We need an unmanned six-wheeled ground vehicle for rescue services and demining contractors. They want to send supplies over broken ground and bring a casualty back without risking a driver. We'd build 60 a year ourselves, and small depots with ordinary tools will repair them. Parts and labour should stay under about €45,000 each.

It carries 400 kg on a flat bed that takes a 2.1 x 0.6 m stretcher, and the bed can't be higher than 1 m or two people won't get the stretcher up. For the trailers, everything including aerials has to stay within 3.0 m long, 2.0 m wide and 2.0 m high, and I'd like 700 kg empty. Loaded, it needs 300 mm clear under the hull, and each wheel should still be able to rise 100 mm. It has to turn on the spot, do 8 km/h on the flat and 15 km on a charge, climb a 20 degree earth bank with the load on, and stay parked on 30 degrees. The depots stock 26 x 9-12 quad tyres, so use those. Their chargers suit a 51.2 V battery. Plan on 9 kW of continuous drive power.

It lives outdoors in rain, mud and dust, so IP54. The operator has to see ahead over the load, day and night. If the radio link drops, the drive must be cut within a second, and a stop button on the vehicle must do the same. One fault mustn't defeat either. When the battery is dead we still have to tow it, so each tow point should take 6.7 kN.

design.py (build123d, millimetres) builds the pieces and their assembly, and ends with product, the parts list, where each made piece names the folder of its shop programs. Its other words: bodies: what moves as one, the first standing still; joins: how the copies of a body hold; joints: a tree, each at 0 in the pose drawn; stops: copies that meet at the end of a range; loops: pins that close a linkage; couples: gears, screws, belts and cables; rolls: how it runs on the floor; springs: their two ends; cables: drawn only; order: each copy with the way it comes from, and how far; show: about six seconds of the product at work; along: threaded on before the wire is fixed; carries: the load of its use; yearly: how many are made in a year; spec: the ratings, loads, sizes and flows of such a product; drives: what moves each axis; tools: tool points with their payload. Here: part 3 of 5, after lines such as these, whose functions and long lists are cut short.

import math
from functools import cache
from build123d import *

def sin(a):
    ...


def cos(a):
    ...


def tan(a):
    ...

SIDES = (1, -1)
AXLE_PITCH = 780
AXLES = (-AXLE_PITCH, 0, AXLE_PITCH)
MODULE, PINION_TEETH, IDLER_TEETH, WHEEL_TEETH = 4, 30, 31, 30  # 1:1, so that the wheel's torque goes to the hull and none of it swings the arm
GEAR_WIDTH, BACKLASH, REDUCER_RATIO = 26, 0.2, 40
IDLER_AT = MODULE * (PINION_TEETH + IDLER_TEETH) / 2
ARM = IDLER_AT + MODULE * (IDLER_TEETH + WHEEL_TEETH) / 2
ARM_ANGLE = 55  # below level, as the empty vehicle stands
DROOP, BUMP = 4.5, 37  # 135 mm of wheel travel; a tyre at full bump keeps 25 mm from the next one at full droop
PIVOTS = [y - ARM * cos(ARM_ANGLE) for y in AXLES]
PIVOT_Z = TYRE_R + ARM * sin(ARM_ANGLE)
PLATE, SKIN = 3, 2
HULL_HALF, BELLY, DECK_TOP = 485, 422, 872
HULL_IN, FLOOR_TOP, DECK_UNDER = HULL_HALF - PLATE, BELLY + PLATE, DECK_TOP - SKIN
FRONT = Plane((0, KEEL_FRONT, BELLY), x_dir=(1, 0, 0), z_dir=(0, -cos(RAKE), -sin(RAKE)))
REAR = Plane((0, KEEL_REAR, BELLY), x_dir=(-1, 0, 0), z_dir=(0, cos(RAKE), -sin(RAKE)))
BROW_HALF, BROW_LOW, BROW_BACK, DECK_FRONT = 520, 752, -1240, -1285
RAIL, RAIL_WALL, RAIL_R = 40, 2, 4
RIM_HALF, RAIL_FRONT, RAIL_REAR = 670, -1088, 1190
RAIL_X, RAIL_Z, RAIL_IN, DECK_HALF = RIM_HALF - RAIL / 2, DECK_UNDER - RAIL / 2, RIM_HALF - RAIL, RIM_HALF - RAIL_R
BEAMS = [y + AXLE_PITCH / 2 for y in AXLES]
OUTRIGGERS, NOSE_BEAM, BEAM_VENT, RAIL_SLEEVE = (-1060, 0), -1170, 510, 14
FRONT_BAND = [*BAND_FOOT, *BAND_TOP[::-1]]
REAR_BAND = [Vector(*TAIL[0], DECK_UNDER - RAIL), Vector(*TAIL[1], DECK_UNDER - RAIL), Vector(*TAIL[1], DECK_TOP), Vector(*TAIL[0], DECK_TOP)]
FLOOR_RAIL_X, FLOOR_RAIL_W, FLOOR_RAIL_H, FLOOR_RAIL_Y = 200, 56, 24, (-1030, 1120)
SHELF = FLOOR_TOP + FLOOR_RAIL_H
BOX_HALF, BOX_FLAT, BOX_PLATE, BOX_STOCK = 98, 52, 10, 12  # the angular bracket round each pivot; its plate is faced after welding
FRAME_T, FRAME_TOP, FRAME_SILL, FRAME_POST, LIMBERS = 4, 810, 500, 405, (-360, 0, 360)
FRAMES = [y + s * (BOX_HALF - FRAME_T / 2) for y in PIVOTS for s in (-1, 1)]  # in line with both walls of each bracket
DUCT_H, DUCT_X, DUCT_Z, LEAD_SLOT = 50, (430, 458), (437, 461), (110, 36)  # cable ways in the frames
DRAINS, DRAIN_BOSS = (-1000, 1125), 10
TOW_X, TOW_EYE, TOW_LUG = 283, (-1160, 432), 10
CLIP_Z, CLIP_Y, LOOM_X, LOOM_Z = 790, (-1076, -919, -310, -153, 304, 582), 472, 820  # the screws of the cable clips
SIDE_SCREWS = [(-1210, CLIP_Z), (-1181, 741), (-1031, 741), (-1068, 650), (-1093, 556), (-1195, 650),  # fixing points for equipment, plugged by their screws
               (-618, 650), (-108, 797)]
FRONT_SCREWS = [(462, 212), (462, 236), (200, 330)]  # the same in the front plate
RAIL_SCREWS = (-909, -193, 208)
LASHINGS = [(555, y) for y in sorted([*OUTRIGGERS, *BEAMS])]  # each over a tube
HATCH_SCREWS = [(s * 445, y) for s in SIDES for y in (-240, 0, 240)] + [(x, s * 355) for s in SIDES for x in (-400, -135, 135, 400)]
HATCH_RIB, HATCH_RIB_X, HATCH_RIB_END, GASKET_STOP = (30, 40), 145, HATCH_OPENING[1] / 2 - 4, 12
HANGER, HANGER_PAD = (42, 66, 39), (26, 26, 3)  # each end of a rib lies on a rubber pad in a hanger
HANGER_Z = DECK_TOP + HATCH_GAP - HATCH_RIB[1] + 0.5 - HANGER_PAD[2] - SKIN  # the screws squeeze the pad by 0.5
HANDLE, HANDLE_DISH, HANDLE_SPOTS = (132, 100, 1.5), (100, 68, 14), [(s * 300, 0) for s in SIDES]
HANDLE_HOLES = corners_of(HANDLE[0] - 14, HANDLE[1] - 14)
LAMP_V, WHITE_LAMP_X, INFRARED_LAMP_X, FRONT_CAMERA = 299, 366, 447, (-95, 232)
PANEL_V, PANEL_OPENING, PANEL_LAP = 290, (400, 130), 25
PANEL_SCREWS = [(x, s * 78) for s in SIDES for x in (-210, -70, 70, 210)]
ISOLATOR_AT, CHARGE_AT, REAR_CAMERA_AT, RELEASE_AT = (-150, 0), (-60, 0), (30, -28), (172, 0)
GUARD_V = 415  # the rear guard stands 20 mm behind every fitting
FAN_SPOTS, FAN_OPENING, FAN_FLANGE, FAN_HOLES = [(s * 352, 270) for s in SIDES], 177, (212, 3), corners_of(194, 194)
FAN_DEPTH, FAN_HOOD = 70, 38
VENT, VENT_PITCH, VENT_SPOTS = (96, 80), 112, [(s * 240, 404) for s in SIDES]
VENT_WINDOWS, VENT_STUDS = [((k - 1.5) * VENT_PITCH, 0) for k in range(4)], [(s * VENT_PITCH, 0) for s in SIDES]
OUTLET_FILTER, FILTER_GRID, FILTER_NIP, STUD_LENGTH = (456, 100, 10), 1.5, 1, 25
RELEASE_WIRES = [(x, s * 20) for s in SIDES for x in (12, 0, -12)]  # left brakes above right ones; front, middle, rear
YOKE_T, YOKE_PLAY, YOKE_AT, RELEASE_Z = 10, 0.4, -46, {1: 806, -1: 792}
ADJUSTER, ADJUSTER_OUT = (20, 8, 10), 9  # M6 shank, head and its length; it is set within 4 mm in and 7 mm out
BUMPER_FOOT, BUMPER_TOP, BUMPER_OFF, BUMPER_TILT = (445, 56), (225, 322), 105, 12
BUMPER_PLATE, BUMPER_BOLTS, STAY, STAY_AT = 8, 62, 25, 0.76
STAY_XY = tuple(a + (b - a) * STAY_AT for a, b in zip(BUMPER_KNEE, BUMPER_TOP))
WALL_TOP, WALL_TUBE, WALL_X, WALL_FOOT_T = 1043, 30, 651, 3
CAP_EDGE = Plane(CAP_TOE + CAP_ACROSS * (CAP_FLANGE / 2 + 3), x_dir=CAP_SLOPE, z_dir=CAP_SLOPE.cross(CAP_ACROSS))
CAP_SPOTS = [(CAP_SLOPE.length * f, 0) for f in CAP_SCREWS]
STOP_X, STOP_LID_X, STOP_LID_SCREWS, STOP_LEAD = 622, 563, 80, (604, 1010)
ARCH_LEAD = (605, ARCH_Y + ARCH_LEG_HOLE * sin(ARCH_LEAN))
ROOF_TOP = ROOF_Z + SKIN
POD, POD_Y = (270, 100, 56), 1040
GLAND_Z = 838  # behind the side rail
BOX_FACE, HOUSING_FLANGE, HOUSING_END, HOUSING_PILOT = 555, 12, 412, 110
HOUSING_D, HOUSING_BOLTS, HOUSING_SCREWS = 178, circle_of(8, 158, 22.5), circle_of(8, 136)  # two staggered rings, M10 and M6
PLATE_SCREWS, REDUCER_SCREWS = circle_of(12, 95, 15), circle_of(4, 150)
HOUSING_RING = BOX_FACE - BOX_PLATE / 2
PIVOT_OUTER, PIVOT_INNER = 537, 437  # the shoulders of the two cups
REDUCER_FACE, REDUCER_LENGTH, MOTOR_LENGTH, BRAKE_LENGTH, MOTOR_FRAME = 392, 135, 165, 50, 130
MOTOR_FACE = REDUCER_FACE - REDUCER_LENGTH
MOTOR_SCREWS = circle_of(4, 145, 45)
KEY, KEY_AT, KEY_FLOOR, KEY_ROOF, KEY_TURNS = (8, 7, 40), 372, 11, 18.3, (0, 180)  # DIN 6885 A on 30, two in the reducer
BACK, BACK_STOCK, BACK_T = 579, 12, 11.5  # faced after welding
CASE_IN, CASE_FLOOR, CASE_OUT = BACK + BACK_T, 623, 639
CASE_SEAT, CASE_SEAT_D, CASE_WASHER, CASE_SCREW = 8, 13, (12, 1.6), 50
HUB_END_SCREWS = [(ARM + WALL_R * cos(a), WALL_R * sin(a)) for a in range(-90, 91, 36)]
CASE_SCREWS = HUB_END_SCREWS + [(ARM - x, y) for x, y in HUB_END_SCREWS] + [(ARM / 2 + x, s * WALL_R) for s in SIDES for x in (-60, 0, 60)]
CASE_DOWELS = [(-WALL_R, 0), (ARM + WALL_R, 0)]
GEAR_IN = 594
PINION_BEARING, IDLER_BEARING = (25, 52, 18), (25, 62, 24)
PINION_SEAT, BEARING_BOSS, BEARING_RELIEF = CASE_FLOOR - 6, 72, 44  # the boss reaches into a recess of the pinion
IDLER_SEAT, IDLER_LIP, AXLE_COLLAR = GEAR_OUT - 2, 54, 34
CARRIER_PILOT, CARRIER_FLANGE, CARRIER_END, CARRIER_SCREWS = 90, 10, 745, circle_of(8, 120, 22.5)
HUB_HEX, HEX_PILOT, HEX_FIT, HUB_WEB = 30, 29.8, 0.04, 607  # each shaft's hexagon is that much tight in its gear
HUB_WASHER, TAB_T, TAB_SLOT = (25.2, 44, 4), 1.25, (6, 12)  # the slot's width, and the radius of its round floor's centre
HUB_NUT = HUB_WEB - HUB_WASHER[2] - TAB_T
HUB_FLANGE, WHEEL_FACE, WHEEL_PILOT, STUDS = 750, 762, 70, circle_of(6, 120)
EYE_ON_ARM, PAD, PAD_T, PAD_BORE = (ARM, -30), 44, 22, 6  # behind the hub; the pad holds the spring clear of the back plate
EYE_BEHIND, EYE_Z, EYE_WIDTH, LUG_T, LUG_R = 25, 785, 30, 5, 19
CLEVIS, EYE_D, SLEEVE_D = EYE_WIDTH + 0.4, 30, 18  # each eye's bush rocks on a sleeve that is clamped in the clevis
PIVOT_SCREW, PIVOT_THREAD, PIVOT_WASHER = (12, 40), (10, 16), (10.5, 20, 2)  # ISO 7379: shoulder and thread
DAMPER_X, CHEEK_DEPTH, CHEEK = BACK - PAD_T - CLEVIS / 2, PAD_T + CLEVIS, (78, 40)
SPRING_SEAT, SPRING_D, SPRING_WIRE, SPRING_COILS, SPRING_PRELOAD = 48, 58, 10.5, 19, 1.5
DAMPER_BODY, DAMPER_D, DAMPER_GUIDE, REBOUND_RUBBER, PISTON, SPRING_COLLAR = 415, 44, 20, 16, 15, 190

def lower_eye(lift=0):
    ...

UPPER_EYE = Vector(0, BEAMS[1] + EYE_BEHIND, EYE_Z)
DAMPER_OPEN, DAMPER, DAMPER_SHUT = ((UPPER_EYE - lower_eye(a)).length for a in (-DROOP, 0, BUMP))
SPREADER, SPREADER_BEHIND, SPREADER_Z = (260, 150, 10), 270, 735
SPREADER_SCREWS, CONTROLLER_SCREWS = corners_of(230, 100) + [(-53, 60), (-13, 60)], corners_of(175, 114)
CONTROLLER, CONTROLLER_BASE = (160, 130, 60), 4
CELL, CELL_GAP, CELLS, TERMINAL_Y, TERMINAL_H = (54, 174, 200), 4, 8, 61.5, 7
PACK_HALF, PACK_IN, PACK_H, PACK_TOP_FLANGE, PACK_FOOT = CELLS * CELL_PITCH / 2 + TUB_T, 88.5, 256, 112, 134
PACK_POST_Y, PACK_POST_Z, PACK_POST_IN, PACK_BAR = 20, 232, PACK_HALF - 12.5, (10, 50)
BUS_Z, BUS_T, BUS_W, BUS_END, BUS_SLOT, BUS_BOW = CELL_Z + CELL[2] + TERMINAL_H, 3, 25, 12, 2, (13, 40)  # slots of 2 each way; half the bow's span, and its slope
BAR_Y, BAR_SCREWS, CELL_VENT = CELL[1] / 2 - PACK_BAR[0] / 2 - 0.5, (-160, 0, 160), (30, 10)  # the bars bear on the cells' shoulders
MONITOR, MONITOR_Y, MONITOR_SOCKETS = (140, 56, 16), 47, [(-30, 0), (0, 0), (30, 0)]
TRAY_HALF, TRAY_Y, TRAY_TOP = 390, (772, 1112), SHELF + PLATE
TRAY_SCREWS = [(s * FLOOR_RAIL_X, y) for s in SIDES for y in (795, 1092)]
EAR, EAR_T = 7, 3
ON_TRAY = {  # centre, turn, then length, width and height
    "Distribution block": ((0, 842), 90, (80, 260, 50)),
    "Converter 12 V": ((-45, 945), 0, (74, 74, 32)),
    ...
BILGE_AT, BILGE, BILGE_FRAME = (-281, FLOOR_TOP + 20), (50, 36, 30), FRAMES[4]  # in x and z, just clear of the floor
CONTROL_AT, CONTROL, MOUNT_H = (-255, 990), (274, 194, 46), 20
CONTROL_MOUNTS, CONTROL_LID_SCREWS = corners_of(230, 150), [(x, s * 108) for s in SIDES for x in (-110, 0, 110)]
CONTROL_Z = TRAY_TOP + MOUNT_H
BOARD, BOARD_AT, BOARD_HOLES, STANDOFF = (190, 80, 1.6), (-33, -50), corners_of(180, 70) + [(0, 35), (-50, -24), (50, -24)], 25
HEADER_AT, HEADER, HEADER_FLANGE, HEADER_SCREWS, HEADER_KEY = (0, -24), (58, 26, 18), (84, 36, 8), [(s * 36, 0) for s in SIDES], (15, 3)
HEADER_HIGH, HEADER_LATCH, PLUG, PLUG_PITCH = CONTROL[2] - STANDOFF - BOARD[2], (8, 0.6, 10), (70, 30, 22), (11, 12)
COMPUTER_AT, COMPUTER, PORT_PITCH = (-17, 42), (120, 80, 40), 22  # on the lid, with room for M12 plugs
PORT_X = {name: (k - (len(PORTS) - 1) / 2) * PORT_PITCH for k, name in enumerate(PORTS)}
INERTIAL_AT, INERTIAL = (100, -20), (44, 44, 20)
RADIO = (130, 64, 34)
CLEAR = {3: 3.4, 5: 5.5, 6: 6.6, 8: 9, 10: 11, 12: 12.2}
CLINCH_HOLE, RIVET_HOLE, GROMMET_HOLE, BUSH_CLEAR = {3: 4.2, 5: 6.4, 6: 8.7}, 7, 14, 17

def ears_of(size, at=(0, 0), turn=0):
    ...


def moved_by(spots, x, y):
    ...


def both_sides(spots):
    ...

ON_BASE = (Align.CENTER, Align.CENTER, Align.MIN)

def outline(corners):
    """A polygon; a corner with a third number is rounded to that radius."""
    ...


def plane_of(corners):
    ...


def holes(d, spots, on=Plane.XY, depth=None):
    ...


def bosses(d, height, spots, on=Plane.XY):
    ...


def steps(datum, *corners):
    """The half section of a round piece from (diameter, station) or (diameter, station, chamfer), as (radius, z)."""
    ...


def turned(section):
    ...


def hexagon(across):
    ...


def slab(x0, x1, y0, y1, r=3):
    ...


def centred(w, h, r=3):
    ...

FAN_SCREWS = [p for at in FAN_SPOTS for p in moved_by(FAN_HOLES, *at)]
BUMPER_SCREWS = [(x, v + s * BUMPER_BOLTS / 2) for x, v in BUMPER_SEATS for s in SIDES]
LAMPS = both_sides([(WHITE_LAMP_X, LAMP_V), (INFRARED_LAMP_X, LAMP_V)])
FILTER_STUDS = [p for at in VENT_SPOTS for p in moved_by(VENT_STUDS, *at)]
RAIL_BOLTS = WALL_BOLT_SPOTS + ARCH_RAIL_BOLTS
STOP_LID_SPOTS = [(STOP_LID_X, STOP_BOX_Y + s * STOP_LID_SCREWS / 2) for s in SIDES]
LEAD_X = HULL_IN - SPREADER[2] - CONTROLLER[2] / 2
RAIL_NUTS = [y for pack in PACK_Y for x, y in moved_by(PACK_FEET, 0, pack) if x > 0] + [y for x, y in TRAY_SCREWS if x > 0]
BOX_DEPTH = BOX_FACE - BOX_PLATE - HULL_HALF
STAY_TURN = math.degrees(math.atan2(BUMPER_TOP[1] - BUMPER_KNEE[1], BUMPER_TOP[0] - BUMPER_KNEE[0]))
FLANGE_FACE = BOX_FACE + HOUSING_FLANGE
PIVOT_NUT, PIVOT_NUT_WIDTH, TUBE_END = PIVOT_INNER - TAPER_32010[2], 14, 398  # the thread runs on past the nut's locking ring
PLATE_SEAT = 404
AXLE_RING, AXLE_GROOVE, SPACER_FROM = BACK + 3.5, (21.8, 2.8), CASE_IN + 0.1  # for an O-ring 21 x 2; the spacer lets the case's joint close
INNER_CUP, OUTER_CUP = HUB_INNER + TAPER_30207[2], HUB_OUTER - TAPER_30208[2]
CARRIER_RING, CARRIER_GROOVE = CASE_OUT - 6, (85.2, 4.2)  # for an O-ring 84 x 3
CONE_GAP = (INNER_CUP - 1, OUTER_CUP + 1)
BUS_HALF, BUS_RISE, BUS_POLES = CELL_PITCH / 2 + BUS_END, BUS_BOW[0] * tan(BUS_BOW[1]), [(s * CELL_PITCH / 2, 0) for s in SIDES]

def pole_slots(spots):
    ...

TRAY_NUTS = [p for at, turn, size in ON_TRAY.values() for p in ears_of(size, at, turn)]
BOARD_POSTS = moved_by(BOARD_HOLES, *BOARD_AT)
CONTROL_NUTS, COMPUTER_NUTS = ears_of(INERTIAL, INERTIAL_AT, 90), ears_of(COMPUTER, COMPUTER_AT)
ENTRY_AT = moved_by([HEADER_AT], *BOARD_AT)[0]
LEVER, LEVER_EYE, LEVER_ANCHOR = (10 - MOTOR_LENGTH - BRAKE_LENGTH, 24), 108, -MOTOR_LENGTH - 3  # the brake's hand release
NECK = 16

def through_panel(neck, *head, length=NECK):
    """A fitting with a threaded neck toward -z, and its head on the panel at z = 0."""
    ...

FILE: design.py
@cache
def make_filter_fan():
    """Its hood draws from below. Filter mat, guard and blades are left off."""
    side, t = FAN_OPENING - 1, FAN_FLANGE[1]
    with BuildPart() as part:
        extrude(centred(FAN_FLANGE[0], FAN_FLANGE[0], 8), t)
        extrude(centred(side, side, 10), FAN_HOOD)
        extrude(centred(side, side, 10), -FAN_DEPTH)
        extrude(Plane.XY.offset(t) * slab(t - side / 2, side / 2 - t, -side, side / 2 - t, 7), FAN_HOOD - 2 * t, mode=Mode.SUBTRACT)
        holes(side - 20, [(0, 0)], Plane.XY.offset(t), FAN_DEPTH + t)
        bosses(60, 45, [(0, 0)], Plane.XY.offset(-FAN_DEPTH))
        with Locations((0, 0, -FAN_DEPTH)), PolarLocations(0, 2, angular_range=180):
            Box(side - 10, 8, 6, align=ON_BASE)
        bosses(12, SOCKET, [(0, 0)], Plane.XY.offset(-FAN_DEPTH - SOCKET))
        holes(CLEAR[6], FAN_HOLES)
    return part.part


@cache
def make_hatch_handle():
    """A closed dish with a bail that lies folded down in it."""
    w, d, depth = HANDLE_DISH
    with BuildPart() as part:
        extrude(centred(*HANDLE[:2], 6), HANDLE[2])
        extrude(centred(w, d, 6), -depth)
        extrude(Plane.XY.offset(HANDLE[2]) * centred(w - 2, d - 2, 5), 1 - depth - HANDLE[2], mode=Mode.SUBTRACT)
        with BuildSketch(Plane.XY.offset(1 - depth)):
            add(slab(4 - w / 2, w / 2 - 4, 16 - d / 2, d / 2 - 4, 10))
            add(slab(12 - w / 2, w / 2 - 12, 24 - d / 2, d / 2 - 12, 4), mode=Mode.SUBTRACT)
        extrude(amount=8)
        holes(CLEAR[5], HANDLE_HOLES)
    return part.part


@cache
def make_gland(*ways):
    """Its seal has a way for each lead."""
    with BuildPart() as part:
        through_panel(16, (15.2, 0), (15.2, 5.5), (21.2, 5.5), (21.2, 25, 3), (0, 25), length=8)
        extrude(hexagon(19), 3.5)
        for d, shift in ways:
            holes(d, [(shift, 0)])
    return part.part


@cache
def make_drain_plug():
    with BuildPart() as part:
        through_panel(16, (24, 0), (24, 3), (0, 3), length=DRAIN_BOSS)
        extrude(hexagon(17), 9)
    return part.part


@cache
def make_pack_post():
    length = PACK_HALF - PACK_POST_IN
    with BuildPart() as part:
        through_panel(25, (36, 0), (36, 4), (26, 4), (26, 26, 2), (0, 26), length=length)
        holes(8, [(0, 0)], Plane.XY.offset(16 - length), 16)
    return part.part


@cache
def make_cell():
    with BuildPart() as part:
        extrude(centred(*CELL[:2]), CELL[2])
        with BuildSketch(Plane.XY.offset(CELL[2])):
            SlotOverall(*CELL_VENT, rotation=90)  # burst vent
        extrude(amount=-1, mode=Mode.SUBTRACT)
        extrude(Pos(0, TERMINAL_Y, CELL[2]) * centred(24, 24), 2)  # the square collar is the plus pole's
        bosses(18, TERMINAL_H, [(0, s * TERMINAL_Y) for s in SIDES], Plane.XY.offset(CELL[2]))
        holes(6, [(0, s * TERMINAL_Y) for s in SIDES], Plane.XY.offset(CELL[2] + TERMINAL_H), 9)
    return part.part


@cache
def make_pack_fuse():
    """Its tags take the place of the middle busbar."""
    with BuildPart() as part:
        extrude(centred(2 * BUS_HALF, BUS_W, 4), BUS_T)
        pole_slots(BUS_POLES)
        extrude(centred(30, 26, 5), 30)
    return part.part


SOCKET = 10
SOCKETS = {  # on top of each cased unit: place and diameter
    "Distribution block": {"plus": (0, -60, 26), "minus": (0, -105, 26), "feed": (0, -15, 12), "12 V": (0, 70, 12), "24 V": (0, 35, 12), "brakes": (24, 10, 12)},
    "Converter 12 V": {"in": (18, 0, 12), "out": (-18, 0, 12)},
    "Converter 24 V": {"in": (18, 0, 12), "out": (-18, 0, 12), "fan left": (12, 22, 12), "fan right": (-12, 22, 12)},
    "Contactor": {"line": (16, 14, 26), "load": (-16, 14, 26), "coil": (20, -20, 12), "mirror": (0, -20, 12), "feed": (-20, -20, 12)},
    "Feed fuse": {"in": (14, 0, 12), "out": (-14, 0, 12)},
    "Stop receiver": {"brakes": (-40, -16, 12), "aerial": (-22, -16, 8), "board": (-3, -16, 12), "mirror": (17, -16, 12), "coil": (38, -16, 12),
                      "drives right": (-38, 16, 12), "stop right": (-14, 16, 12), "stop left": (12, 16, 12), "drives left": (38, 16, 12)},
    "Charge relay": {"line": (16, 8, 16), "load": (-16, 8, 16), "coil": (10, -12, 11)},
    "Shunt": {"pack": (-45, 0, 26), "load": (15, 0, 26), "charge": (48, 0, 16), "bus in": (-22, 12, 11), "bus out": (-8, 12, 11)},
    "Main fuse": {"pack": (-45, 0, 26), "load": (15, 0, 26), "charge": (48, 0, 16)},
    "Bilge switch": {"out": (0, 0, 12)},
    "Computer": {name: (x, 0, 12) for name, x in PORT_X.items()} | {"bus": (33, -26, 12)},
    "Inertial unit": {"bus": (0, 0, 11)},
}
CASED = {name: size for name, (_, _, size) in ON_TRAY.items()} | {
    "Bilge switch": BILGE, "Computer": COMPUTER, "Inertial unit": INERTIAL, "Radio": RADIO, "Cell monitor": MONITOR}
BRANCHES = (22, 0, -22)  # the block's three outlets at each end: rear, middle, front


@cache
def make_cased_unit(name):
    """A box with two ears and its sockets."""
    l, w, h = CASED[name]
    with BuildPart() as part:
        extrude(centred(l + 4 * EAR, 20, 4), EAR_T)
        extrude(centred(l, w, 5), h)
        chamfer(part.edges().group_by(Axis.Z)[-1], 2)
        for x, y, d in SOCKETS.get(name, {}).values():
            bosses(d, SOCKET, [(x, y)], Plane.XY.offset(h))
        if name == "Distribution block":
            for start in (w / 2, -w / 2 - SOCKET):
                bosses(20, SOCKET, [(x, h / 2) for x in BRANCHES], Plane.XZ.offset(start))
        if name == "Cell monitor":
            bosses(12, SOCKET, MONITOR_SOCKETS, Plane.XY.offset(-SOCKET))
        holes(CLEAR[5], ears_of(CASED[name]))
    return part.part


def header_key(play):
    """A rib off the middle of the socket's mouth, so that the plug enters one way only."""
    (x, w), y = HEADER_KEY, HEADER[1] / 2
    return slab(x - w / 2 - play, x + w / 2 + play, y - 5 - play, y - 1, 0.5)


@cache
def make_harness_socket():
    """Stands on the board, with its gasketed flange under the lid, at z = 0. Its 35 pins are left off."""
    (w, d, high), (wide, catch, at) = HEADER, HEADER_LATCH
    with BuildPart() as part:
        extrude(centred(w, d), -HEADER_HIGH)
        extrude(centred(*HEADER_FLANGE[:2], 5), -HEADER_FLANGE[2])
        extrude(centred(w, d), high)
        extrude(centred(w - 4, d - 4, 2), high, mode=Mode.SUBTRACT)
        extrude(header_key(0), high)
        extrude(Plane.YZ * outline([(-d / 2, at), (-d / 2, at + 3), (-d / 2 - catch, at)]), wide / 2, both=True)  # for the plug's latch
        holes(3, HEADER_SCREWS, Plane.XY, HEADER_FLANGE[2] - 1)
    return part.part


@cache
def make_harness_plug():
    """With its latch, and the boot that all cables leave; z = 0 is the lid's underside."""
    (w, d, high), (wide, catch, at) = HEADER, HEADER_LATCH
    y = -d / 2 - 0.1
    with BuildPart() as part:
        extrude(Plane.XY.offset(1) * centred(w - 4.2, d - 4.2, 2), high - 1)
        extrude(header_key(0.2), high, mode=Mode.SUBTRACT)
        extrude(Plane.XY.offset(high) * centred(*PLUG[:2], 5), PLUG[2])
        chamfer(part.edges().group_by(Axis.Z)[-1], 2)
        latch = [(y - catch, high), (y - catch - 1.2, high), (y - catch - 1.2, at - 4), (y - catch, at - 4), (y, at - 1), (y, at - 0.1), (y - catch, at - 0.1)]
        extrude(Plane.YZ * outline(latch), wide / 2, both=True)
    return part.part


@cache
def make_grommet():
    """For a 2 mm panel, whose top is z = 0."""
    with BuildPart() as part:
        turned(steps(0, (10, 2), (19, 2, 1), (19, 0), (GROMMET_HOLE, 0), (GROMMET_HOLE, -SKIN), (17, -SKIN), (GROMMET_HOLE, -SKIN - 2), (10, -SKIN - 2)))
    return part.part


@cache
def make_cable_bush(length):
    """The long one lines the hole through the arch's foot, the deck and the pad; the short one a tube's wall."""
    with BuildPart() as part:
        turned(steps(0, (11.5, 1.5), (18, 1.5, 0.5), (18, 0), (GROMMET_HOLE, 0), (GROMMET_HOLE, -length, 0.5), (11.5, -length)))
    return part.part


@cache
def make_edge_guard():
    """Lines a frame's slot; the frame lies between z = 0 and its thickness."""
    with BuildPart() as part:
        for more, start, high, mode in ((6, -2, 2, Mode.ADD), (0, 0, FRAME_T, Mode.ADD), (3, FRAME_T, 2, Mode.ADD), (-6, -2, FRAME_T + 4, Mode.SUBTRACT)):
            with BuildSketch(Plane.XY.offset(start)):
                SlotOverall(LEAD_SLOT[0] + more, LEAD_SLOT[1] + more, rotation=90)
            extrude(amount=high, mode=mode)
    return part.part


@cache
def make_cable_block():
    """Holds the power cables where they pass under a frame; drawn in x and z."""
    with BuildPart() as part:
        extrude(slab(DUCT_X[0] - 14, DUCT_X[1] + 14, FLOOR_TOP, FLOOR_TOP + DUCT_H - 1), 20)
        holes(16.5, [(x, z) for x in DUCT_X for z in DUCT_Z])
    return part.part


@cache
def make_cable_guide():
    """Holds the release cables under a cross beam; drawn in x and z."""
    with BuildPart() as part:
        extrude(slab(-RELEASE_AT[0] - 20, 20 - RELEASE_AT[0], RELEASE_Z[-1] - 8, DECK_UNDER - RAIL), 20)
        holes(5.5, [(-RELEASE_AT[0] - x, RELEASE_Z[math.copysign(1, v)]) for x, v in RELEASE_WIRES])
    return part.part


@cache
def make_cable_clip():
    """Its foot has a threaded insert, at the origin."""
    loop = (LOOM_Z - CLIP_Z, HULL_IN - LOOM_X)
    with BuildPart() as part:
        extrude(slab(-7, 7, -9, loop[0] - 8), 9)
        bosses(2 * loop[1] - 1, 14, [loop], Plane.YZ.offset(-7))
        holes(15, [loop], Plane.YZ)
        holes(6, [(0, 0)])
    return part.part


@cache
def make_rubber_mount():
    with BuildPart() as part:
        turned(steps(0, (0, -10), (6, -10, 0.6), (6, 0), (25, 0), (25, MOUNT_H), (6, MOUNT_H), (6, MOUNT_H - 10), (0, MOUNT_H - 10)))
    return part.part


@cache
def make_lashing_ring():
    """A weld-on saddle with its ring folded down."""
    with BuildPart() as part:
        extrude(slab(-12, 12, -20, 20), 9)
        with Locations((-22, 0, 4)):
            Torus(26, 3.5)
    return part.part


SHACKLE_JAW, SHACKLE_EYE = 10, 12


@cache
def make_shackle_bow():
    """The pin lies along x through the origin."""
    mid = SHACKLE_JAW + SHACKLE_EYE / 2
    with BuildPart() as part:
        with BuildLine(Plane.XZ) as line:
            Line((mid, -8), (mid, -38))
            ThreePointArc((mid, -38), (0, -38 - mid), (-mid, -38))
            Line((-mid, -38), (-mid, -8))
        with BuildSketch(Plane((mid, 0, -8))):
            Circle(5)
        sweep(path=line.wire())
        for start in (SHACKLE_JAW, -SHACKLE_JAW - SHACKLE_EYE):
            bosses(26, SHACKLE_EYE, [(0, 0)], Plane.YZ.offset(start))
        holes(12, [(0, 0)], Plane.YZ)
    return part.part


@cache
def make_shackle_pin():
    with BuildPart() as part:
        turned(steps(0, (0, -2 * (SHACKLE_JAW + SHACKLE_EYE)), (12, -2 * (SHACKLE_JAW + SHACKLE_EYE), 1), (12, 0), (18, 0), (18, 4), (0, 4)))
        extrude(centred(16, 6, 2), 18)
    return part.part


# ================================================================ Bought: fasteners
HEADS = {"ISO4762": {3: (5.5, 3, 2.5), 5: (8.5, 5, 4), 6: (10, 6, 5), 8: (13, 8, 6), 12: (18, 12, 10)},  # head, height, key
         "ISO7380": {5: (9.5, 2.75, 3), 6: (10.5, 3.3, 4)},
         "ISO4017": {6: (10, 4, 0), 8: (13, 5.3, 0), 10: (16, 6.4, 0), 12: (18, 7.5, 0)}}
STANDARDS = {"Cap screw": "ISO4762", "Button screw": "ISO7380", "Hex bolt": "ISO4017"}


def size_of(screw):
    kind, size = screw.split(" M")
    return STANDARDS[kind], *map(int, size.split("x"))


@cache
def make_screw(name):
    standard, d, length = size_of(name)
    head, high, key = HEADS[standard][d]
    with BuildPart() as part:
        crown = {"ISO4762": [(head, 0), (head, high, high / 10)], "ISO7380": [(head, 0), (head, 0.5), (0.8 * head, 0.7 * high), (key + 1, high)],
                 "ISO4017": [(d, high)]}[standard]
        turned(steps(0, (0, -length), (d, -length, 0.4), (d, 0), *crown, (0, high)))
        if key:
            extrude(Plane.XY.offset(high) * hexagon(key), -0.55 * high, mode=Mode.SUBTRACT)
        else:
            extrude(hexagon(head), high)
    return part.part

@cache
def make_case_screw():
    """With its captive washer, on whose underside it bears."""
    with BuildPart() as part:
        with Locations((0, 0, CASE_WASHER[1])):
            add(make_screw(f"Cap screw M6x{CASE_SCREW}"))
        bosses(*CASE_WASHER, [(0, 0)])
    return part.part


@cache
def make_nut(d, across_flats, high, collar=0):
    with BuildPart() as part:
        extrude(hexagon(across_flats), high)
        if collar:
            bosses(0.94 * across_flats, high + collar, [(0, 0)])
        holes(d, [(0, 0)])
    return part.part


@cache
def make_clinch_nut(d):
    body, high = {5: (8.7, 2), 6: (11, 4)}[d]
    with BuildPart() as part:
        turned(steps(0, (d, -0.9), (CLINCH_HOLE[d], -0.9), (CLINCH_HOLE[d], 0), (body, 0), (body, high), (d, high)))
    return part.part


@cache
def make_blind_nut():
    """A self-clinching M6 nut with a closed end."""
    with BuildPart() as part:
        turned(steps(0, (6, -0.9), (CLINCH_HOLE[6], -0.9), (CLINCH_HOLE[6], 0), (11, 0), (11, 3), (7.8, 3), (7.8, 11, 1), (0, 11), (0, 8.5), (6, 8.5)))
    return part.part


@cache
def make_washer(bore, outside, high):
    with BuildPart() as part:
        turned(steps(0, (bore, 0), (outside, 0), (outside, high), (bore, high)))
    return part.part


@cache
def make_flange_bolt(d, length):
    """DIN 6921, serrated."""
    flange, across_flats, high = {6: (14.2, 10, 6.6), 8: (18, 13, 8.1)}[d]
    with BuildPart() as part:
        turned(steps(0, (0, -length), (d, -length, 0.4), (d, 0), (flange, 0), (flange, 1.1), (d, 2.8), (0, 2.8)))
        extrude(hexagon(across_flats), high)
    return part.part


@cache
def make_rivet_nut():
    """As set in a 2 mm wall, flush with it at z = 0; its thread begins behind the bulge."""
    with BuildPart() as part:
        turned(steps(0, (5.6, 0), (RIVET_HOLE, 0), (RIVET_HOLE, -RAIL_WALL), (10, -RAIL_WALL), (10, -4, 0.8),
                     (RIVET_HOLE, -4), (RIVET_HOLE, -9), (5, -9), (5, -4), (5.6, -4)))
    return part.part


@cache
def make_stud():
    with BuildPart() as part:
        turned(steps(0, (0, 0), (5, 0), (5, STUD_LENGTH, 0.6), (0, STUD_LENGTH)))
    return part.part


@cache
def make_wing_nut():
    with BuildPart() as part:
        turned(steps(0, (0, 0), (10, 0), (8, 6.5), (0, 6.5)))
        wing = [(4, 2.3), (12.5, 11.5), (8.5, 13), (4, 6.5)]
        extrude(Plane.XZ * outline(wing + [(-x, z) for x, z in wing[::-1]]), 1, both=True)
        holes(5, [(0, 0)])
    return part.part


@cache
def make_standoff():
    with BuildPart() as part:
        turned(steps(0, (3, 0), (CLINCH_HOLE[3], 0), (CLINCH_HOLE[3], STANDOFF), (3, STANDOFF)))
    return part.part


# ================================================================ Where each copy goes, what holds it, and in which order
places, bodies, joins, order = {}, {"hull": []}, [], []
joints, loops, stops, couples, springs, drives, cables = [], [], [], [], [], [], []
UP, DOWN, AHEAD, ASTERN = Vector(0, 0, 1), Vector(0, 0, -1), Vector(0, -1, 0), Vector(0, 1, 0)
FLIP, HATCHWAY = Rot(X=180), UP * 450


def xyz(v):
    return [round(c, 4) for c in Vector(v)]


def frame(origin, z, x=None):
    return Plane(origin, x_dir=x, z_dir=z).location


def z_of(at):
    return Plane(at).z_dir


def upright(x, side, t):
    """A plate drawn in y and z, between x and x + t on that side."""
    return Plane.YZ.offset(x if side > 0 else -x - t).location


def level(z, side, t):
    """A plate drawn in x and y for the left side; on the right it is turned over."""
    return Pos(Z=z) if side > 0 else Pos(Z=z + t) * Rot(Y=180)


def opposite(plane, side, t):
    """A flat plate on this plane, or turned over on its mirror image."""
    def m(v):
        return Vector(-v.X, v.Y, v.Z)
    return plane.location if side > 0 else frame(m(plane.origin + plane.z_dir * t), -m(plane.z_dir), m(plane.x_dir))


def copy(piece, at, body="hull"):
    places.setdefault(piece, []).append(at)
    name = f"{piece}-{len(places[piece])}"
    bodies.setdefault(body, []).append(name)
    return name


def put(steps_, names, way=None, travel=0, then=None):
    step = {"put": [names] if isinstance(names, str) else list(names)}
    if then:
        step["path"] = [xyz(Vector(way) * travel), *map(xyz, then)]
    elif way is not None:
        step |= {"from": xyz(way), "travel": travel}
    steps_.append(step)


def join(how, name, *others):
    joins.extend([name, other, how] for other in others)


def fit(steps_, piece, at, way=None, travel=0, body="hull", then=None, **held):
    """One copy, put on and joined: weld=[...], press=[...], glue=[...]."""
    name = copy(piece, at, body)
    put(steps_, name, way, travel, then)
    for how, others in held.items():
        join(how, name, *others)
    return name


def fit_all(steps_, piece, at, spots, travel, body="hull", then=None, **held):
    """Copies at spots of a face whose z points to where they come from."""
    names = [copy(piece, at * Pos(*p), body) for p in spots]
    put(steps_, names, z_of(at), travel, then)
    for how, others in held.items():
        for name in names:
            join(how, name, *others)
    return names


def screws(steps_, piece, at, spots, body="hull", then=None):
    return fit_all(steps_, piece, at, spots, size_of(piece)[2] + 2, body, then)


def screws_round_drive(piece, at, spots):
    """They come down through the hatch, between the drive and the frames."""
    for spot in sorted(spots, key=lambda p: (at * Pos(*p)).position.Z):
        behind = (at * Pos(*spot)).position.Y - at.position.Y
        screws(order, piece, at, [spot], then=[ASTERN * (math.copysign(80, behind + 1) - behind), HATCHWAY])


def sealed_screws(piece, at, spots, then=None):
    """Through the tub's wall, each on a bonded seal."""
    fit_all(order, f"Bonded seal M{size_of(piece)[1]}", at, spots, 14, then=then)
    screws(order, piece, at * Pos(Z=1), spots, then=then)


def o_ring(steps_, piece, at, holder, body="hull"):
    ring = copy(piece, at, body)
    steps_.append({"put": [ring], "in_place": "opened"})
    join("press", ring, holder)


def turned_over(spots):
    return [(x, -y) for x, y in spots]


def clinch(steps_, d, sheet, at, spots, under=True, kind="Clinch"):
    """Captive nuts on the underside, or the top, of the face at; in the tub's skin they are blind."""
    return fit_all(steps_, f"{kind} nut M{d}", at * FLIP if under else at, turned_over(spots) if under else spots, 6, press=[sheet])


def facing(x, side, spots):
    """The outer face of an upright plate at x, and spots given in y and z as they lie on it."""
    return (upright(x, side, 0), spots) if side > 0 else (upright(x, side, 0) * FLIP, turned_over(spots))


def rivet_nuts(tube, x, side, spots):
    fit_all(order, "Rivet nut M5", *facing(x, side, spots), 12, crimp=[tube])


def in_panel(steps_, piece, at, t, neck, length=NECK, outside=None, inside=None):
    """A fitting from outside, and its nut from behind the panel."""
    name = fit(steps_, piece, at, z_of(at), length + 5, then=outside)
    fit(steps_, f"Lock nut M{neck}", at * Pos(Z=-t) * FLIP, -z_of(at), length + 2, then=inside)
    return name


def bench(name):
    order.append({"group": name, "steps": []})
    return order[-1]["steps"]


def lead(d, colour, *corners, bend=3.2):
    """A cable along straight runs, with bends of so many diameters' radius."""
    points = [Vector(p) for p in corners]
    ways = [(b - a).normalized() for a, b in zip(points, points[1:])]
    through = [(points[0], ways[0])]
    for p, a, b in zip(points[1:], ways, ways[1:]):
        half = a.get_angle(b) / 2
        back = bend * d * tan(half)
        through += [(p - a * back, a), (p + (b - a).normalized() * (bend * d * (1 / cos(half) - 1)), (a + b).normalized()), (p + b * back, b)]
    through.append((points[-1], ways[-1]))
    through = [now for before, now in zip([None, *through], through) if not before or (now[0] - before[0]).length > 1]
    cables.append({"d": d, "finish": f"{colour} rubber", "through": [["hull", xyz(p), xyz(way)] for p, way in through]})


# ---------------------------------------------------------------- The hull is welded (MIG) in a fixture, and then coated
rails = []
for side in SIDES:
    job, at = bench(f"floor rail {side:+}"), Pos(side * FLOOR_RAIL_X, 0, FLOOR_TOP)
    rails.append(fit(job, "Floor rail", at))
    clinch(job, 6, rails[-1], at * Pos(Z=FLOOR_RAIL_H - SKIN), [(0, y) for y in RAIL_NUTS])


def on_frame(y):
    """The rear face of the frame at y, in x and z."""
    return Plane.XZ.offset(-y - FRAME_T / 2).location


job = bench("bilge frame")
bilge_frame = fit(job, "Cross frame", on_frame(BILGE_FRAME))
clinch(job, 5, bilge_frame, on_frame(BILGE_FRAME), ears_of(BILGE, BILGE_AT))

job = bench("deck")
deck = fit(job, "Deck", Pos(Z=DECK_UNDER))
clinch(job, 6, deck, Pos(Z=DECK_UNDER), [p for y in AXLES for p in moved_by(HATCH_SCREWS, 0, y)] + both_sides(STOP_LID_SPOTS), kind="Blind")

caps = {}
for side, piece in zip(SIDES, ("Left cap", "Right cap")):
    job = bench(piece.lower())
    caps[side] = fit(job, piece, Location())
    under = opposite(CAP_EDGE.offset(-SKIN), side, 0)
    clinch(job, 5, caps[side], under, CAP_SPOTS, side > 0)
    fit(job, "Cap tongue", level(WALL_TOP - SKIN - LUG_T, side, LUG_T), DOWN, 30, weld=[caps[side]])

floor = fit(order, "Floor", Location())
clinch(order, 6, floor, REAR.offset(-PLATE).location, moved_by(PANEL_SCREWS, 0, PANEL_V) + FAN_SCREWS, kind="Blind")
for y in DRAINS:
    fit(order, "Drain boss", Pos(0, y, BELLY - DRAIN_BOSS), DOWN, 15, weld=[floor])
job = bench("front plate")
front = fit(job, "Front plate", Location())
clinch(job, 6, front, FRONT.offset(-PLATE).location, both_sides(FRONT_SCREWS), kind="Blind")
fit_all(job, "Filter stud", FRONT.location * FLIP, turned_over(FILTER_STUDS), STUD_LENGTH + 2, press=[front])
job[-1]["from"] = xyz(FRONT.z_dir)
put(order, "@front plate", AHEAD, 20)
join("weld", front, floor)
for side, rail in zip(SIDES, rails):
    put(order, f"@floor rail {side:+}", UP, 500)
    join("weld", rail, floor)
frames = {y: fit(order, "Cross frame", on_frame(y), UP, 500, weld=[floor]) for y in FRAMES if y != BILGE_FRAME} | {BILGE_FRAME: bilge_frame}
put(order, "@bilge frame", UP, 500)
join("weld", bilge_frame, floor)
hull = {}
for side in SIDES:
    job = bench(f"hull side {side:+}")
    hull[side] = fit(job, "Hull side", upright(HULL_IN, side, PLATE))
    clinch(job, 6, hull[side], upright(HULL_IN, side, 0), SIDE_SCREWS, side > 0, "Blind")
    put(order, f"@hull side {side:+}", (side, 0, 0), 20)
    join("weld", hull[side], floor, front, *frames.values())
beams = [fit(order, "Cross beam", Pos(0, y, RAIL_Z), UP, 50, weld=hull.values()) for y in BEAMS]
bearers = beams + [fit(order, "Nose beam", Pos(0, NOSE_BEAM, RAIL_Z), UP, 50, weld=hull.values())]
hangers = []
for y, ends in zip(AXLES, zip(bearers[-1:] + beams, beams)):
    for beam, turn in zip(ends, (180, 0)):
        for side in SIDES:
            at = Pos(side * HATCH_RIB_X, y, HANGER_Z) * Rot(Z=turn)
            hangers.append((fit(order, "Rib hanger", at * Pos(Y=(AXLE_PITCH - RAIL) / 2), UP, 50, weld=[beam]), at))
at = frame(REAR.from_local_coords((0, GUARD_V, RAIL / 2)), REAR.y_dir, (1, 0, 0))
guard = fit(order, "Rear guard", at, REAR.z_dir, 20, weld=[floor])
for side in SIDES:
    fit(order, "Rail cap", at * frame((side * (HULL_IN - SKIN), 0, 0), (side, 0, 0), (0, 1, 0)), (side, 0, 0), 10, weld=[guard])
brow = fit(order, "Brow", Location(), AHEAD, 100, weld=[front, *hull.values()])
rim = {}
for side in SIDES:
    out = Vector(side, 0, 0)
    fit(order, "Brow end", upright(BROW_HALF - SKIN, side, SKIN), out, 10, weld=[brow])
    struts = [fit(order, "Outrigger", Pos(side * (HULL_HALF + RAIL_IN) / 2, y, RAIL_Z), out, 160, weld=[hull[side]]) for y in OUTRIGGERS]
    rim[side] = fit(order, "Side rail", Pos(side * RAIL_X, 0, RAIL_Z), out, 20, weld=beams + struts)
    for y, way in ((RAIL_FRONT + SKIN, AHEAD), (RAIL_REAR - SKIN, ASTERN)):
        fit(order, "Rail cap", frame((side * RAIL_X, y, RAIL_Z), way, (1, 0, 0)), way, 10, weld=[rim[side]])
    fit_all(order, "Rail sleeve", Pos(Z=DECK_UNDER - RAIL), [(side * x, y) for x, y in RAIL_BOLTS], 45, weld=[rim[side]])
    bearers += [*struts, fit(order, "Arch pad", level(DECK_UNDER - BOX_PLATE, side, BOX_PLATE), UP, 20, weld=[rim[side]])]
    for k, y in enumerate(PIVOTS):
        # Each bracket is welded and then machined on its own. A mandrel holds the seats of an axle in line while the brackets' feet,
        # 60 mm from their plates, are welded to the hull
        job, at = bench(f"pivot bracket {side:+} {k + 1}"), frame((side * HULL_HALF, y, PIVOT_Z), out, (0, side, 0))
        box = fit(job, "Pivot box", at)
        sole = fit(job, "Pivot sole", at * Pos(0, -BOX_HALF, BOX_DEPTH / 2) * Rot(X=-90), DOWN, 20, weld=[box])
        fit(job, "Pivot plate", at * Pos(Z=BOX_DEPTH), out, 20, weld=[box, sole])
        put(order, f"@pivot bracket {side:+} {k + 1}", out, 20)
        join("weld", hull[side], box, sole)
        for x in (DAMPER_X - CLEVIS / 2 - LUG_T, DAMPER_X + CLEVIS / 2):
            fit(order, "Damper lug", Pos(0, BEAMS[k] + EYE_BEHIND, EYE_Z) * upright(x, side, LUG_T), DOWN, 50, weld=[beams[k]])
    fit(order, "Tow lug", upright(TOW_X - TOW_LUG / 2, side, TOW_LUG), (0, -0.7, -0.7), 60, weld=[front])
put(order, "@deck", UP, 30)
join("weld", deck, brow, floor, *bearers, *hull.values(), *rim.values())
for side in SIDES:
    fit(order, "Front band", opposite(plane_of(FRONT_BAND), side, SKIN), (side, -1, 0), 20, weld=[deck, brow])
    fit(order, "Rear band", opposite(plane_of(REAR_BAND), side, SKIN), (side, 1, 0), 20, weld=[deck])
    put(order, "@left cap" if side > 0 else "@right cap", UP, 20)
    join("weld", caps[side], deck)
    for x, y in LASHINGS:
        fit(order, "Lashing ring", Pos(side * x, y, DECK_TOP) * Rot(Z=90 - 90 * side), UP, 20, weld=[deck])

# ---------------------------------------------------------------- Bumper and fittings of the hull
job, NOSE = bench("bumper"), FRONT.location
bumper = fit(job, "Bumper", NOSE)
for side in SIDES:
    fit(job, "Bumper foot", NOSE * Pos(side * BUMPER_FOOT[0], BUMPER_FOOT[1]), -FRONT.z_dir, 20, weld=[bumper])
    at = NOSE * Pos(side * STAY_XY[0], STAY_XY[1])
    stay = fit(job, "Bumper stay", at * Pos(Z=BUMPER_PLATE) * Rot(Z=side * STAY_TURN), -FRONT.z_dir, 30, weld=[bumper])
    fit(job, "Stay foot", at, -FRONT.z_dir, 20, weld=[stay])
screws(order, "Button screw M6x8", NOSE, both_sides(FRONT_SCREWS))
put(order, "@bumper", FRONT.z_dir, 150)
for x, v in VENT_SPOTS:
    at, gap = NOSE * Pos(x, v, -PLATE) * FLIP, OUTLET_FILTER[2] - FILTER_NIP
    way = [ASTERN * 20, DOWN * 50, Vector(-x / 2, 220, 0), HATCHWAY]  # under the nose beam
    fit(order, "Outlet filter", at, z_of(at), STUD_LENGTH - PLATE + 1, then=way)
    fit(order, "Filter grid", at * Pos(Z=gap), z_of(at), STUD_LENGTH - PLATE - gap + 1, then=way)
    fit_all(order, "Wing nut", at * Pos(Z=gap + FILTER_GRID), VENT_STUDS, STUD_LENGTH - PLATE - gap, then=way)
for hanger, at in hangers:
    fit(order, "Hanger pad", at * Pos(0, HATCH_RIB_END - HANGER_PAD[1] / 2 - 2, SKIN), UP, 50, glue=[hanger])
for y, beam in zip(BEAMS[:2], beams):
    fit(order, "Cable guide", Plane.XZ.offset(-y - 10).location, DOWN, 10, then=[AHEAD * 120, HATCHWAY], glue=[beam])
for at in FAN_SPOTS:
    fit(order, "Filter fan", REAR.location * Pos(*at), REAR.z_dir, FAN_DEPTH + 20)
    screws(order, "Button screw M6x10", REAR.location * Pos(*at, FAN_FLANGE[1]), FAN_HOLES)


def into_nose(x, v):
    """The way between a place on the front plate and the front hatch."""
    return [Vector(max(-375, min(x, 375)) - x, -1085 - (NOSE * Pos(x, v)).position.Y, 0), HATCHWAY]


for x, v in BUMPER_SCREWS:
    sealed_screws("Hex bolt M8x12", NOSE * Pos(Z=-PLATE) * FLIP, [(x, -v)], into_nose(x, v))
for x, v in LAMPS:
    kind = "White" if abs(x) == WHITE_LAMP_X else "Infrared"
    at = NOSE * Pos(x, v)
    put(order, [copy(f"{kind} lamp", at), copy(f"{kind} lens", at * Pos(Z=16))], FRONT.z_dir, NECK + 5)
    fit(order, "Lock nut M20", at * Pos(Z=-PLATE) * FLIP, -FRONT.z_dir, NECK + 2, then=into_nose(x, v))


def drive_camera(steps_, at, t):
    put(steps_, [copy("Drive camera", at), copy("Camera lens", at * Pos(Z=48))], z_of(at), NECK + 5)
    fit(steps_, "Lock nut M20", at * Pos(Z=-t) * FLIP, -z_of(at), NECK + 2)


drive_camera(order, NOSE * Pos(*FRONT_CAMERA), PLATE)
fit_all(order, "Drain plug", Pos(Z=BELLY - DRAIN_BOSS) * FLIP, [(0, -y) for y in DRAINS], 15)
for side in SIDES:
    out = Vector(side, 0, 0)
    for y, gland in ((ARCH_LEAD[1], "Cable gland" if side > 0 else "Twin gland"), (STOP_LEAD[1], "Cable gland")):
        in_panel(order, gland, frame((side * HULL_HALF, y, GLAND_Z), out, (0, 1, 0)), PLATE, 16, 8, [DOWN * 100], [out * -70, HATCHWAY])
    screws(order, "Button screw M6x8", *facing(HULL_HALF, side, SIDE_SCREWS))
    fit_all(order, "Cable clip", frame((side * HULL_IN, 0, CLIP_Z), -out, (0, -side, 0)), [(-side * y, 0) for y in CLIP_Y], 90, then=[HATCHWAY])
    sealed_screws("Button screw M6x10", *facing(HULL_HALF, side, [(y, CLIP_Z) for y in CLIP_Y]))
    for y in FRAMES[1::2]:
        fit(order, "Edge guard", on_frame(y) * Pos(side * LEAD_X, SPREADER_Z), ASTERN, 15, then=[out * -70, HATCHWAY], snap=[frames[y]])
    for y in FRAMES[2:]:
        fit(order, "Cable block", opposite(Plane.XZ.offset(-y - 10), side, 20), AHEAD, 25, then=[out * -90, HATCHWAY], glue=[floor])
    spots = [(y, RAIL_Z) for y in RAIL_SCREWS]
    rivet_nuts(rim[side], RIM_HALF, side, spots)
    screws(order, "Button screw M5x12", *facing(RIM_HALF, side, spots))
    seat = opposite(CAP_EDGE, side, PLATE)
    face = seat * Pos(Z=PLATE) if side > 0 else seat * FLIP
    fit(order, "Rub strip", seat, z_of(face), 20)
    screws(order, "Button screw M5x8", face, CAP_SPOTS)
    shackle, pin = f"shackle {'left' if side > 0 else 'right'}", Vector(side * TOW_X, TOW_EYE[0] - 3, TOW_EYE[1] - 2)
    fit(order, "Shackle bow", Pos(pin), DOWN, 40, shackle)
    fit(order, "Shackle pin", frame(pin + Vector(SHACKLE_JAW + SHACKLE_EYE, 0, 0), (1, 0, 0), (0, 0, 1)), (1, 0, 0), 50, shackle)
    joints.append({"name": shackle, "type": "hinge", "on": "hull", "moves": shackle, "at": xyz(pin), "axis": [1, 0, 0], "slack": True})


# ---------------------------------------------------------------- The six corners
def taper(steps_, name, at, way, travel, outer, inner, housing):
    """A taper roller bearing, whose cup is pressed in; gives the cone."""
    cup, cone = copy(f"{name} cup", at, outer), copy(f"{name} cone", at, inner)
    put(steps_, [cup, cone], way, travel)
    join("press", cup, housing)
    return cone


def controller_wall(side, k):
    return frame((side * HULL_IN, PIVOTS[k] + SPREADER_BEHIND, SPREADER_Z), (-side, 0, 0), (0, 1, 0))


def corner(side, k):
    tag = f"{('front', 'middle', 'rear')[k]} {'left' if side > 0 else 'right'}"
    arm, wheel, idler, pinion, rotor, tube, rod = (f"{tag} {part}" for part in ("arm", "wheel", "idler", "pinion", "rotor", "damper", "damper rod"))
    out, axis = Vector(side, 0, 0), Vector(0, PIVOTS[k], PIVOT_Z)
    fixed, swung = frame(axis, out, (0, side, 0)), frame(axis, out, (0, cos(ARM_ANGLE), -sin(ARM_ANGLE)))
    middle, hub = swung * Pos(IDLER_AT, 0), swung * Pos(ARM, 0)
    spun = hub * Rot(Z=180 / WHEEL_TEETH)

    def on(at, station):
        return at * Pos(Z=station)

    # Back plate, pivot tube, pad and cheek: one weldment
    job = bench(f"{tag} back plate")
    plate = fit(job, "Back plate", on(swung, BACK), body=arm)
    fit(job, "Pivot tube", on(swung, BACK), -out, 10, arm, weld=[plate])
    clevis = on(swung, BACK) * Pos(EYE_ON_ARM[0], side * EYE_ON_ARM[1]) * Rot(Z=90 - 90 * side)
    fit(job, "Damper pad", on(clevis, -PAD_T), -out, 10, arm, weld=[plate])
    fit(job, "Damper cheek", clevis, -out, 10, arm, weld=[plate])

    job = bench(f"{tag} hub")
    hub_shaft = fit(job, "Hub shaft", on(spun, WHEEL_FACE), body=wheel)
    fit_all(job, "Wheel stud", on(spun, HUB_FLANGE), STUDS, 45, wheel, press=[hub_shaft])
    job[-1]["from"] = xyz(-out)

    job = bench(f"{tag} idler")
    idler_gear = fit(job, "Idler gear", on(middle, GEAR_IN), body=idler)
    at = on(middle, IDLER_SEAT - IDLER_BEARING[2])
    rings = [copy("Idler bearing outer", at, idler), copy("Idler bearing inner", at, arm)]
    put(job, rings, -out, 30)
    join("press", rings[0], idler_gear)

    job = bench(f"{tag} drive shaft")
    shaft = fit(job, "Drive shaft", on(swung, GEAR_IN), body=pinion)
    pinion_gear = fit(job, "Pinion", on(swung, GEAR_IN), out, 45, pinion, press=[shaft])
    end_rings = [copy("Pinion bearing outer", on(swung, PINION_SEAT), arm), copy("Pinion bearing inner", on(swung, PINION_SEAT), pinion)]
    put(job, end_rings, out, 25)
    join("press", end_rings[1], shaft)

    job = bench(f"{tag} carrier")
    carrier = fit(job, "Hub carrier", on(hub, CASE_OUT), body=arm)
    o_ring(job, "Carrier O-ring", on(hub, CARRIER_RING), carrier, arm)

    # The arm is built on the bench, with its case warmed so that the shaft's bearing drops in, and packed with grease
    job = bench(arm)
    case = fit(job, "Gear case", on(swung, CASE_IN), body=arm)
    put(job, f"@{tag} carrier", out, 20)
    screws(job, "Cap screw M8x25", on(hub, CASE_OUT + CARRIER_FLANGE), CARRIER_SCREWS, arm)
    join("press", taper(job, "Outer hub", on(hub, OUTER_CUP), out, 40, arm, wheel, carrier), hub_shaft)
    fit(job, "Hub seal", on(hub, CARRIER_END - 10), out, 15, arm, press=[carrier])
    put(job, f"@{tag} hub", out, 160)
    fit(job, "Hub spacer", on(spun, CONE_GAP[0]), -out, 130, wheel)
    join("press", taper(job, "Inner hub", on(hub, INNER_CUP) * FLIP, -out, 60, arm, wheel, carrier), hub_shaft)
    wheel_gear = fit(job, "Wheel gear", on(spun, GEAR_IN), -out, 45, wheel, press=[hub_shaft])
    fit(job, "Hub washer", on(spun, HUB_WEB) * FLIP, -out, 20, wheel)
    fit(job, "Tab washer", on(spun, HUB_NUT + TAB_T) * FLIP, -out, 20, wheel)
    fit(job, "Hub nut", on(spun, HUB_NUT) * FLIP, -out, 15, wheel)
    axle = fit(job, "Idler axle", on(middle, CASE_FLOOR), -out, 50, arm, press=[case])
    put(job, f"@{tag} idler", -out, 45)
    fit(job, "Idler spacer", on(middle, SPACER_FROM), -out, 20, arm)
    o_ring(job, "Axle O-ring", on(middle, AXLE_RING), axle, arm)
    put(job, f"@{tag} drive shaft", -out, 50)
    join("press", end_rings[0], case)
    fit_all(job, "Dowel", on(swung, CASE_IN + 12) * FLIP, CASE_DOWELS, 15, arm, press=[case])
    put(job, f"@{tag} back plate", -out, 250)  # on anaerobic flange sealant
    seats = on(swung, CASE_OUT - CASE_SEAT)
    fit_all(job, "Case screw", seats, HUB_END_SCREWS, CASE_SCREW + CASE_SEAT + 2, arm, [Plane(swung).x_dir * 120])
    fit_all(job, "Case screw", seats, [p for p in CASE_SCREWS if p not in HUB_END_SCREWS], CASE_SCREW + 2, arm)
    for turn in KEY_TURNS:
        at = on(swung, KEY_AT) * Rot(Z=turn)
        fit(job, "Reducer key", at * Pos(X=KEY_FLOOR), Plane(at).x_dir, 10, pinion, press=[shaft])

    # Both cups and the seal are pressed into the housing on the bench
    job = bench(f"{tag} housing")
    housing = fit(job, "Pivot housing", on(fixed, BOX_FACE))
    fit(job, "Pivot cup", on(fixed, PIVOT_INNER) * FLIP, -out, 40, press=[housing])
    taper(job, "Pivot", on(fixed, PIVOT_OUTER), out, 40, "hull", arm, housing)
    fit(job, "Pivot seal", on(fixed, FLANGE_FACE - 8), out, 15, press=[housing])
    o_ring(job, "Housing O-ring", on(fixed, HOUSING_RING), housing)

    # Motor and reducer are joined and run on the bench
    job = bench(f"{tag} drive")
    gearing = [copy("Reducer case", on(fixed, REDUCER_FACE)), copy("Reducer output", on(swung, REDUCER_FACE), pinion),
               copy("Reducer input", on(fixed, REDUCER_FACE), rotor)]
    put(job, gearing)
    motor = [copy("Motor stator", on(fixed, MOTOR_FACE)), copy("Motor rotor", on(fixed, MOTOR_FACE), rotor), copy("Motor brake", on(fixed, MOTOR_FACE))]
    put(job, motor, -out, 55)
    screws(job, "Cap screw M8x25", on(fixed, MOTOR_FACE - 12) * FLIP, MOTOR_SCREWS)

    # Onto the hull: housing and arm from outside; the inner cone, which slides on by hand, and the drive through the hatch
    put(order, f"@{tag} housing", out, 150)
    screws(order, "Hex bolt M10x25", on(fixed, FLANGE_FACE), HOUSING_BOLTS)
    screws(order, "Cap screw M6x20", on(fixed, FLANGE_FACE), HOUSING_SCREWS)
    put(order, f"@{arm}", out, 240)
    lift = [HATCHWAY]
    fit(order, "Pivot cone", on(fixed, PIVOT_INNER) * FLIP, -out, 100, arm, lift)
    fit(order, "Pivot nut", on(swung, PIVOT_NUT) * FLIP, -out, 80, arm, lift)
    fit(order, "Reducer plate", on(fixed, HOUSING_END), -out, 80, then=lift)
    screws(order, "Cap screw M6x20", on(fixed, PLATE_SEAT) * FLIP, PLATE_SCREWS, then=[out * -90, HATCHWAY])
    put(order, f"@{tag} drive", -out, 55, lift)
    screws_round_drive("Cap screw M8x25", on(fixed, REDUCER_FACE - 12) * FLIP, REDUCER_SCREWS)

    # Coil-over
    shift = Vector(side * DAMPER_X, AXLES[k], 0)
    top, low = UPPER_EYE + shift, lower_eye() + shift
    down = (low - top).normalized()
    strut = [copy("Damper body", frame(low, -down, (1, 0, 0)), tube), copy("Damper rod", frame(top, down, (1, 0, 0)), rod),
             copy("Damper spring", frame(top + down * SPRING_SEAT, down, (1, 0, 0)), rod)]
    sleeves = [copy("Eye sleeve", frame(eye - out * CLEVIS / 2, out, (0, 1, 0)), body) for eye, body in ((top, "hull"), (low, arm))]
    put(order, strut + sleeves, -down.rotate(Axis.X, -10), 140, [out * 150])  # lower eye first, and then it swings up between the lugs
    order[-1]["turn"] = {"at": xyz(low), "axis": [1, 0, 0], "angle": -10}
    grip = out * (CLEVIS / 2 + LUG_T)
    fit(order, "Pivot screw", frame(top + grip, out, (0, 1, 0)), out, 58)
    fit(order, "Washer M10", frame(top - grip, -out, (0, 1, 0)), -out, 18)
    fit(order, "Nylon nut M10", frame(top - grip - out * PIVOT_WASHER[2], -out, (0, 1, 0)), -out, 16)
    fit(order, "Pivot screw", frame(low - grip, -out, (0, 1, 0)), -out, 58, arm)

    # The release cable's adjuster, on the brake
    anchor = on(fixed, MOTOR_FACE + LEVER_ANCHOR) * Pos(LEVER[1], LEVER_EYE)
    fit(order, "Adjuster nut", anchor, out, 8, then=lift)
    fit(order, "Cable adjuster", on(anchor, ADJUSTER_OUT), out, ADJUSTER[0], then=lift)

    # Controller on its spreader
    wall, spot = controller_wall(side, k), (PIVOTS[k] + SPREADER_BEHIND, SPREADER_Z)
    fit(order, "Heat spreader", Pos(0, *spot) * upright(HULL_IN - SPREADER[2], side, SPREADER[2]), -out, 70, then=[UP * 250])
    sealed_screws("Hex bolt M6x12", *facing(HULL_HALF, side, moved_by(SPREADER_SCREWS, *spot)))
    fit(order, "Motor controller", on(wall, SPREADER[2]), -out, 70, then=[UP * 250])
    screws(order, "Cap screw M5x12", on(wall, SPREADER[2] + CONTROLLER_BASE), CONTROLLER_SCREWS, then=[out * -70, UP * 250])

    def hinge(name, parent, at, **more):
        joints.append({"name": name, "type": "hinge", "on": parent, "moves": name, "at": xyz(at), "axis": [1, 0, 0], **more})

    # The ground's force works the arm against its spring; it droops once its wheel is off the ground
    hinge(arm, "hull", on(swung, PIVOT_OUTER).position, range=[-DROOP, BUMP], holds_by="load")
    hinge(wheel, arm, on(hub, OUTER_CUP).position)
    hinge(idler, arm, on(middle, GEAR_IN + GEAR_WIDTH / 2).position)
    hinge(pinion, arm, on(swung, PINION_SEAT + PINION_BEARING[2] / 2).position)
    hinge(rotor, "hull", on(fixed, MOTOR_FACE - 12).position)
    hinge(rod, "hull", top)
    joints.append({"name": tube, "type": "slide", "on": rod, "moves": tube, "at": xyz(low - down * DAMPER_BODY), "axis": xyz(down),
                   "range": [DAMPER_SHUT - DAMPER, DAMPER_OPEN - DAMPER]})
    loops.append({"between": [tube, arm], "at": xyz(low), "axis": [1, 0, 0]})
    stops.extend({"joint": arm, "at": end, "between": strut[:2]} for end in (-DROOP, BUMP))
    springs.append({"copy": strut[2], "from": [rod, xyz(top + down * SPRING_SEAT)], "to": [tube, xyz(low - down * SPRING_COLLAR)]})
    couples.extend([{"follows": idler, "drive": wheel, "ratio": -WHEEL_TEETH / IDLER_TEETH, "between": [idler_gear, wheel_gear]},
                    {"follows": pinion, "drive": idler, "ratio": -IDLER_TEETH / PINION_TEETH, "between": [pinion_gear, idler_gear]},
                    {"follows": rotor, "drive": pinion, "ratio": REDUCER_RATIO, "between": gearing[:0:-1], "unit": True}])
    # 4.8 N m at 35 A and 13.7 N m at the controller's 100 A, 3,000 rpm, through 40:1 at 90%: 9.3 km/h. The brake holds 600 N m.
    # Laden, rated torque climbs 9 degrees on soil; a turn on the spot (300 N m) and 30 degrees (380 N m) are short-time duty
    drives.append({"joint": wheel, "by": motor[:2], "rated": 170, "peak": 490, "speed": 450, "brake": True})
    return wheel, spun


HUBS = [corner(side, k) for k in range(len(AXLES)) for side in SIDES]

# ---------------------------------------------------------------- Equipment tray, control box and rear panel
cased = {"Computer": Pos(*CONTROL_AT, CONTROL_Z + CONTROL[2] + SKIN) * Pos(*COMPUTER_AT),
         "Inertial unit": Pos(*CONTROL_AT, CONTROL_Z + SKIN) * Pos(*INERTIAL_AT) * Rot(Z=90),
         "Bilge switch": on_frame(BILGE_FRAME) * Pos(*BILGE_AT, FRAME_T), "Radio": Pos(0, POD_Y, ROOF_TOP)}
cased |= {name: Pos(*at, TRAY_TOP) * Rot(Z=turn) for name, (at, turn, _) in ON_TRAY.items()}


def mount(steps_, name, at, travel=30, then=None):
    fit(steps_, name, at, z_of(at), travel, then=then)
    screws(steps_, "Cap screw M5x10", at * Pos(Z=EAR_T), ears_of(CASED[name]), then=then)


CONTROL_BASE = Pos(*CONTROL_AT, CONTROL_Z)
CONTROL_LID = CONTROL_BASE * Pos(Z=CONTROL[2])
job = bench("control box")
box = fit(job, "Control box", CONTROL_BASE * FLIP)
clinch(job, 5, box, CONTROL_BASE, CONTROL_NUTS)
clinch(job, 5, box, CONTROL_LID * Pos(Z=-SKIN), CONTROL_LID_SCREWS)
fit_all(job, "Standoff", CONTROL_BASE, BOARD_POSTS, 15, press=[box])
job[-1]["from"] = xyz(DOWN)

job = bench("equipment tray")
tray = fit(job, "Equipment tray", Pos(Z=SHELF))
clinch(job, 5, tray, Pos(Z=SHELF), TRAY_NUTS)
clinch(job, 6, tray, Pos(Z=SHELF), moved_by(CONTROL_MOUNTS, *CONTROL_AT))
for name in ON_TRAY:
    mount(job, name, cased[name])
fit_all(job, "Rubber mount", Pos(*CONTROL_AT, TRAY_TOP), CONTROL_MOUNTS, 15)
PAST_HANGERS = [AHEAD * 60, HATCHWAY]
put(order, "@equipment tray", UP, 200, PAST_HANGERS)
screws(order, "Cap screw M6x12", Pos(Z=TRAY_TOP), TRAY_SCREWS)
put(order, "@control box", UP, 200, PAST_HANGERS)
screws(order, "Button screw M6x10", CONTROL_BASE * Pos(Z=SKIN), CONTROL_MOUNTS)
BOARD_PLACE = CONTROL_BASE * Pos(*BOARD_AT, STANDOFF)
HEADER_PLACE = CONTROL_LID * Pos(*ENTRY_AT)
job = bench("controller board")
board = fit(job, "Controller board", BOARD_PLACE)
header = fit(job, "Harness socket", HEADER_PLACE, UP, 10, solder=[board])
put(order, "@controller board", UP, 450)
screws(order, "Cap screw M3x8", BOARD_PLACE * Pos(Z=BOARD[2]), BOARD_HOLES)
mount(order, "Inertial unit", cased["Inertial unit"], 450)
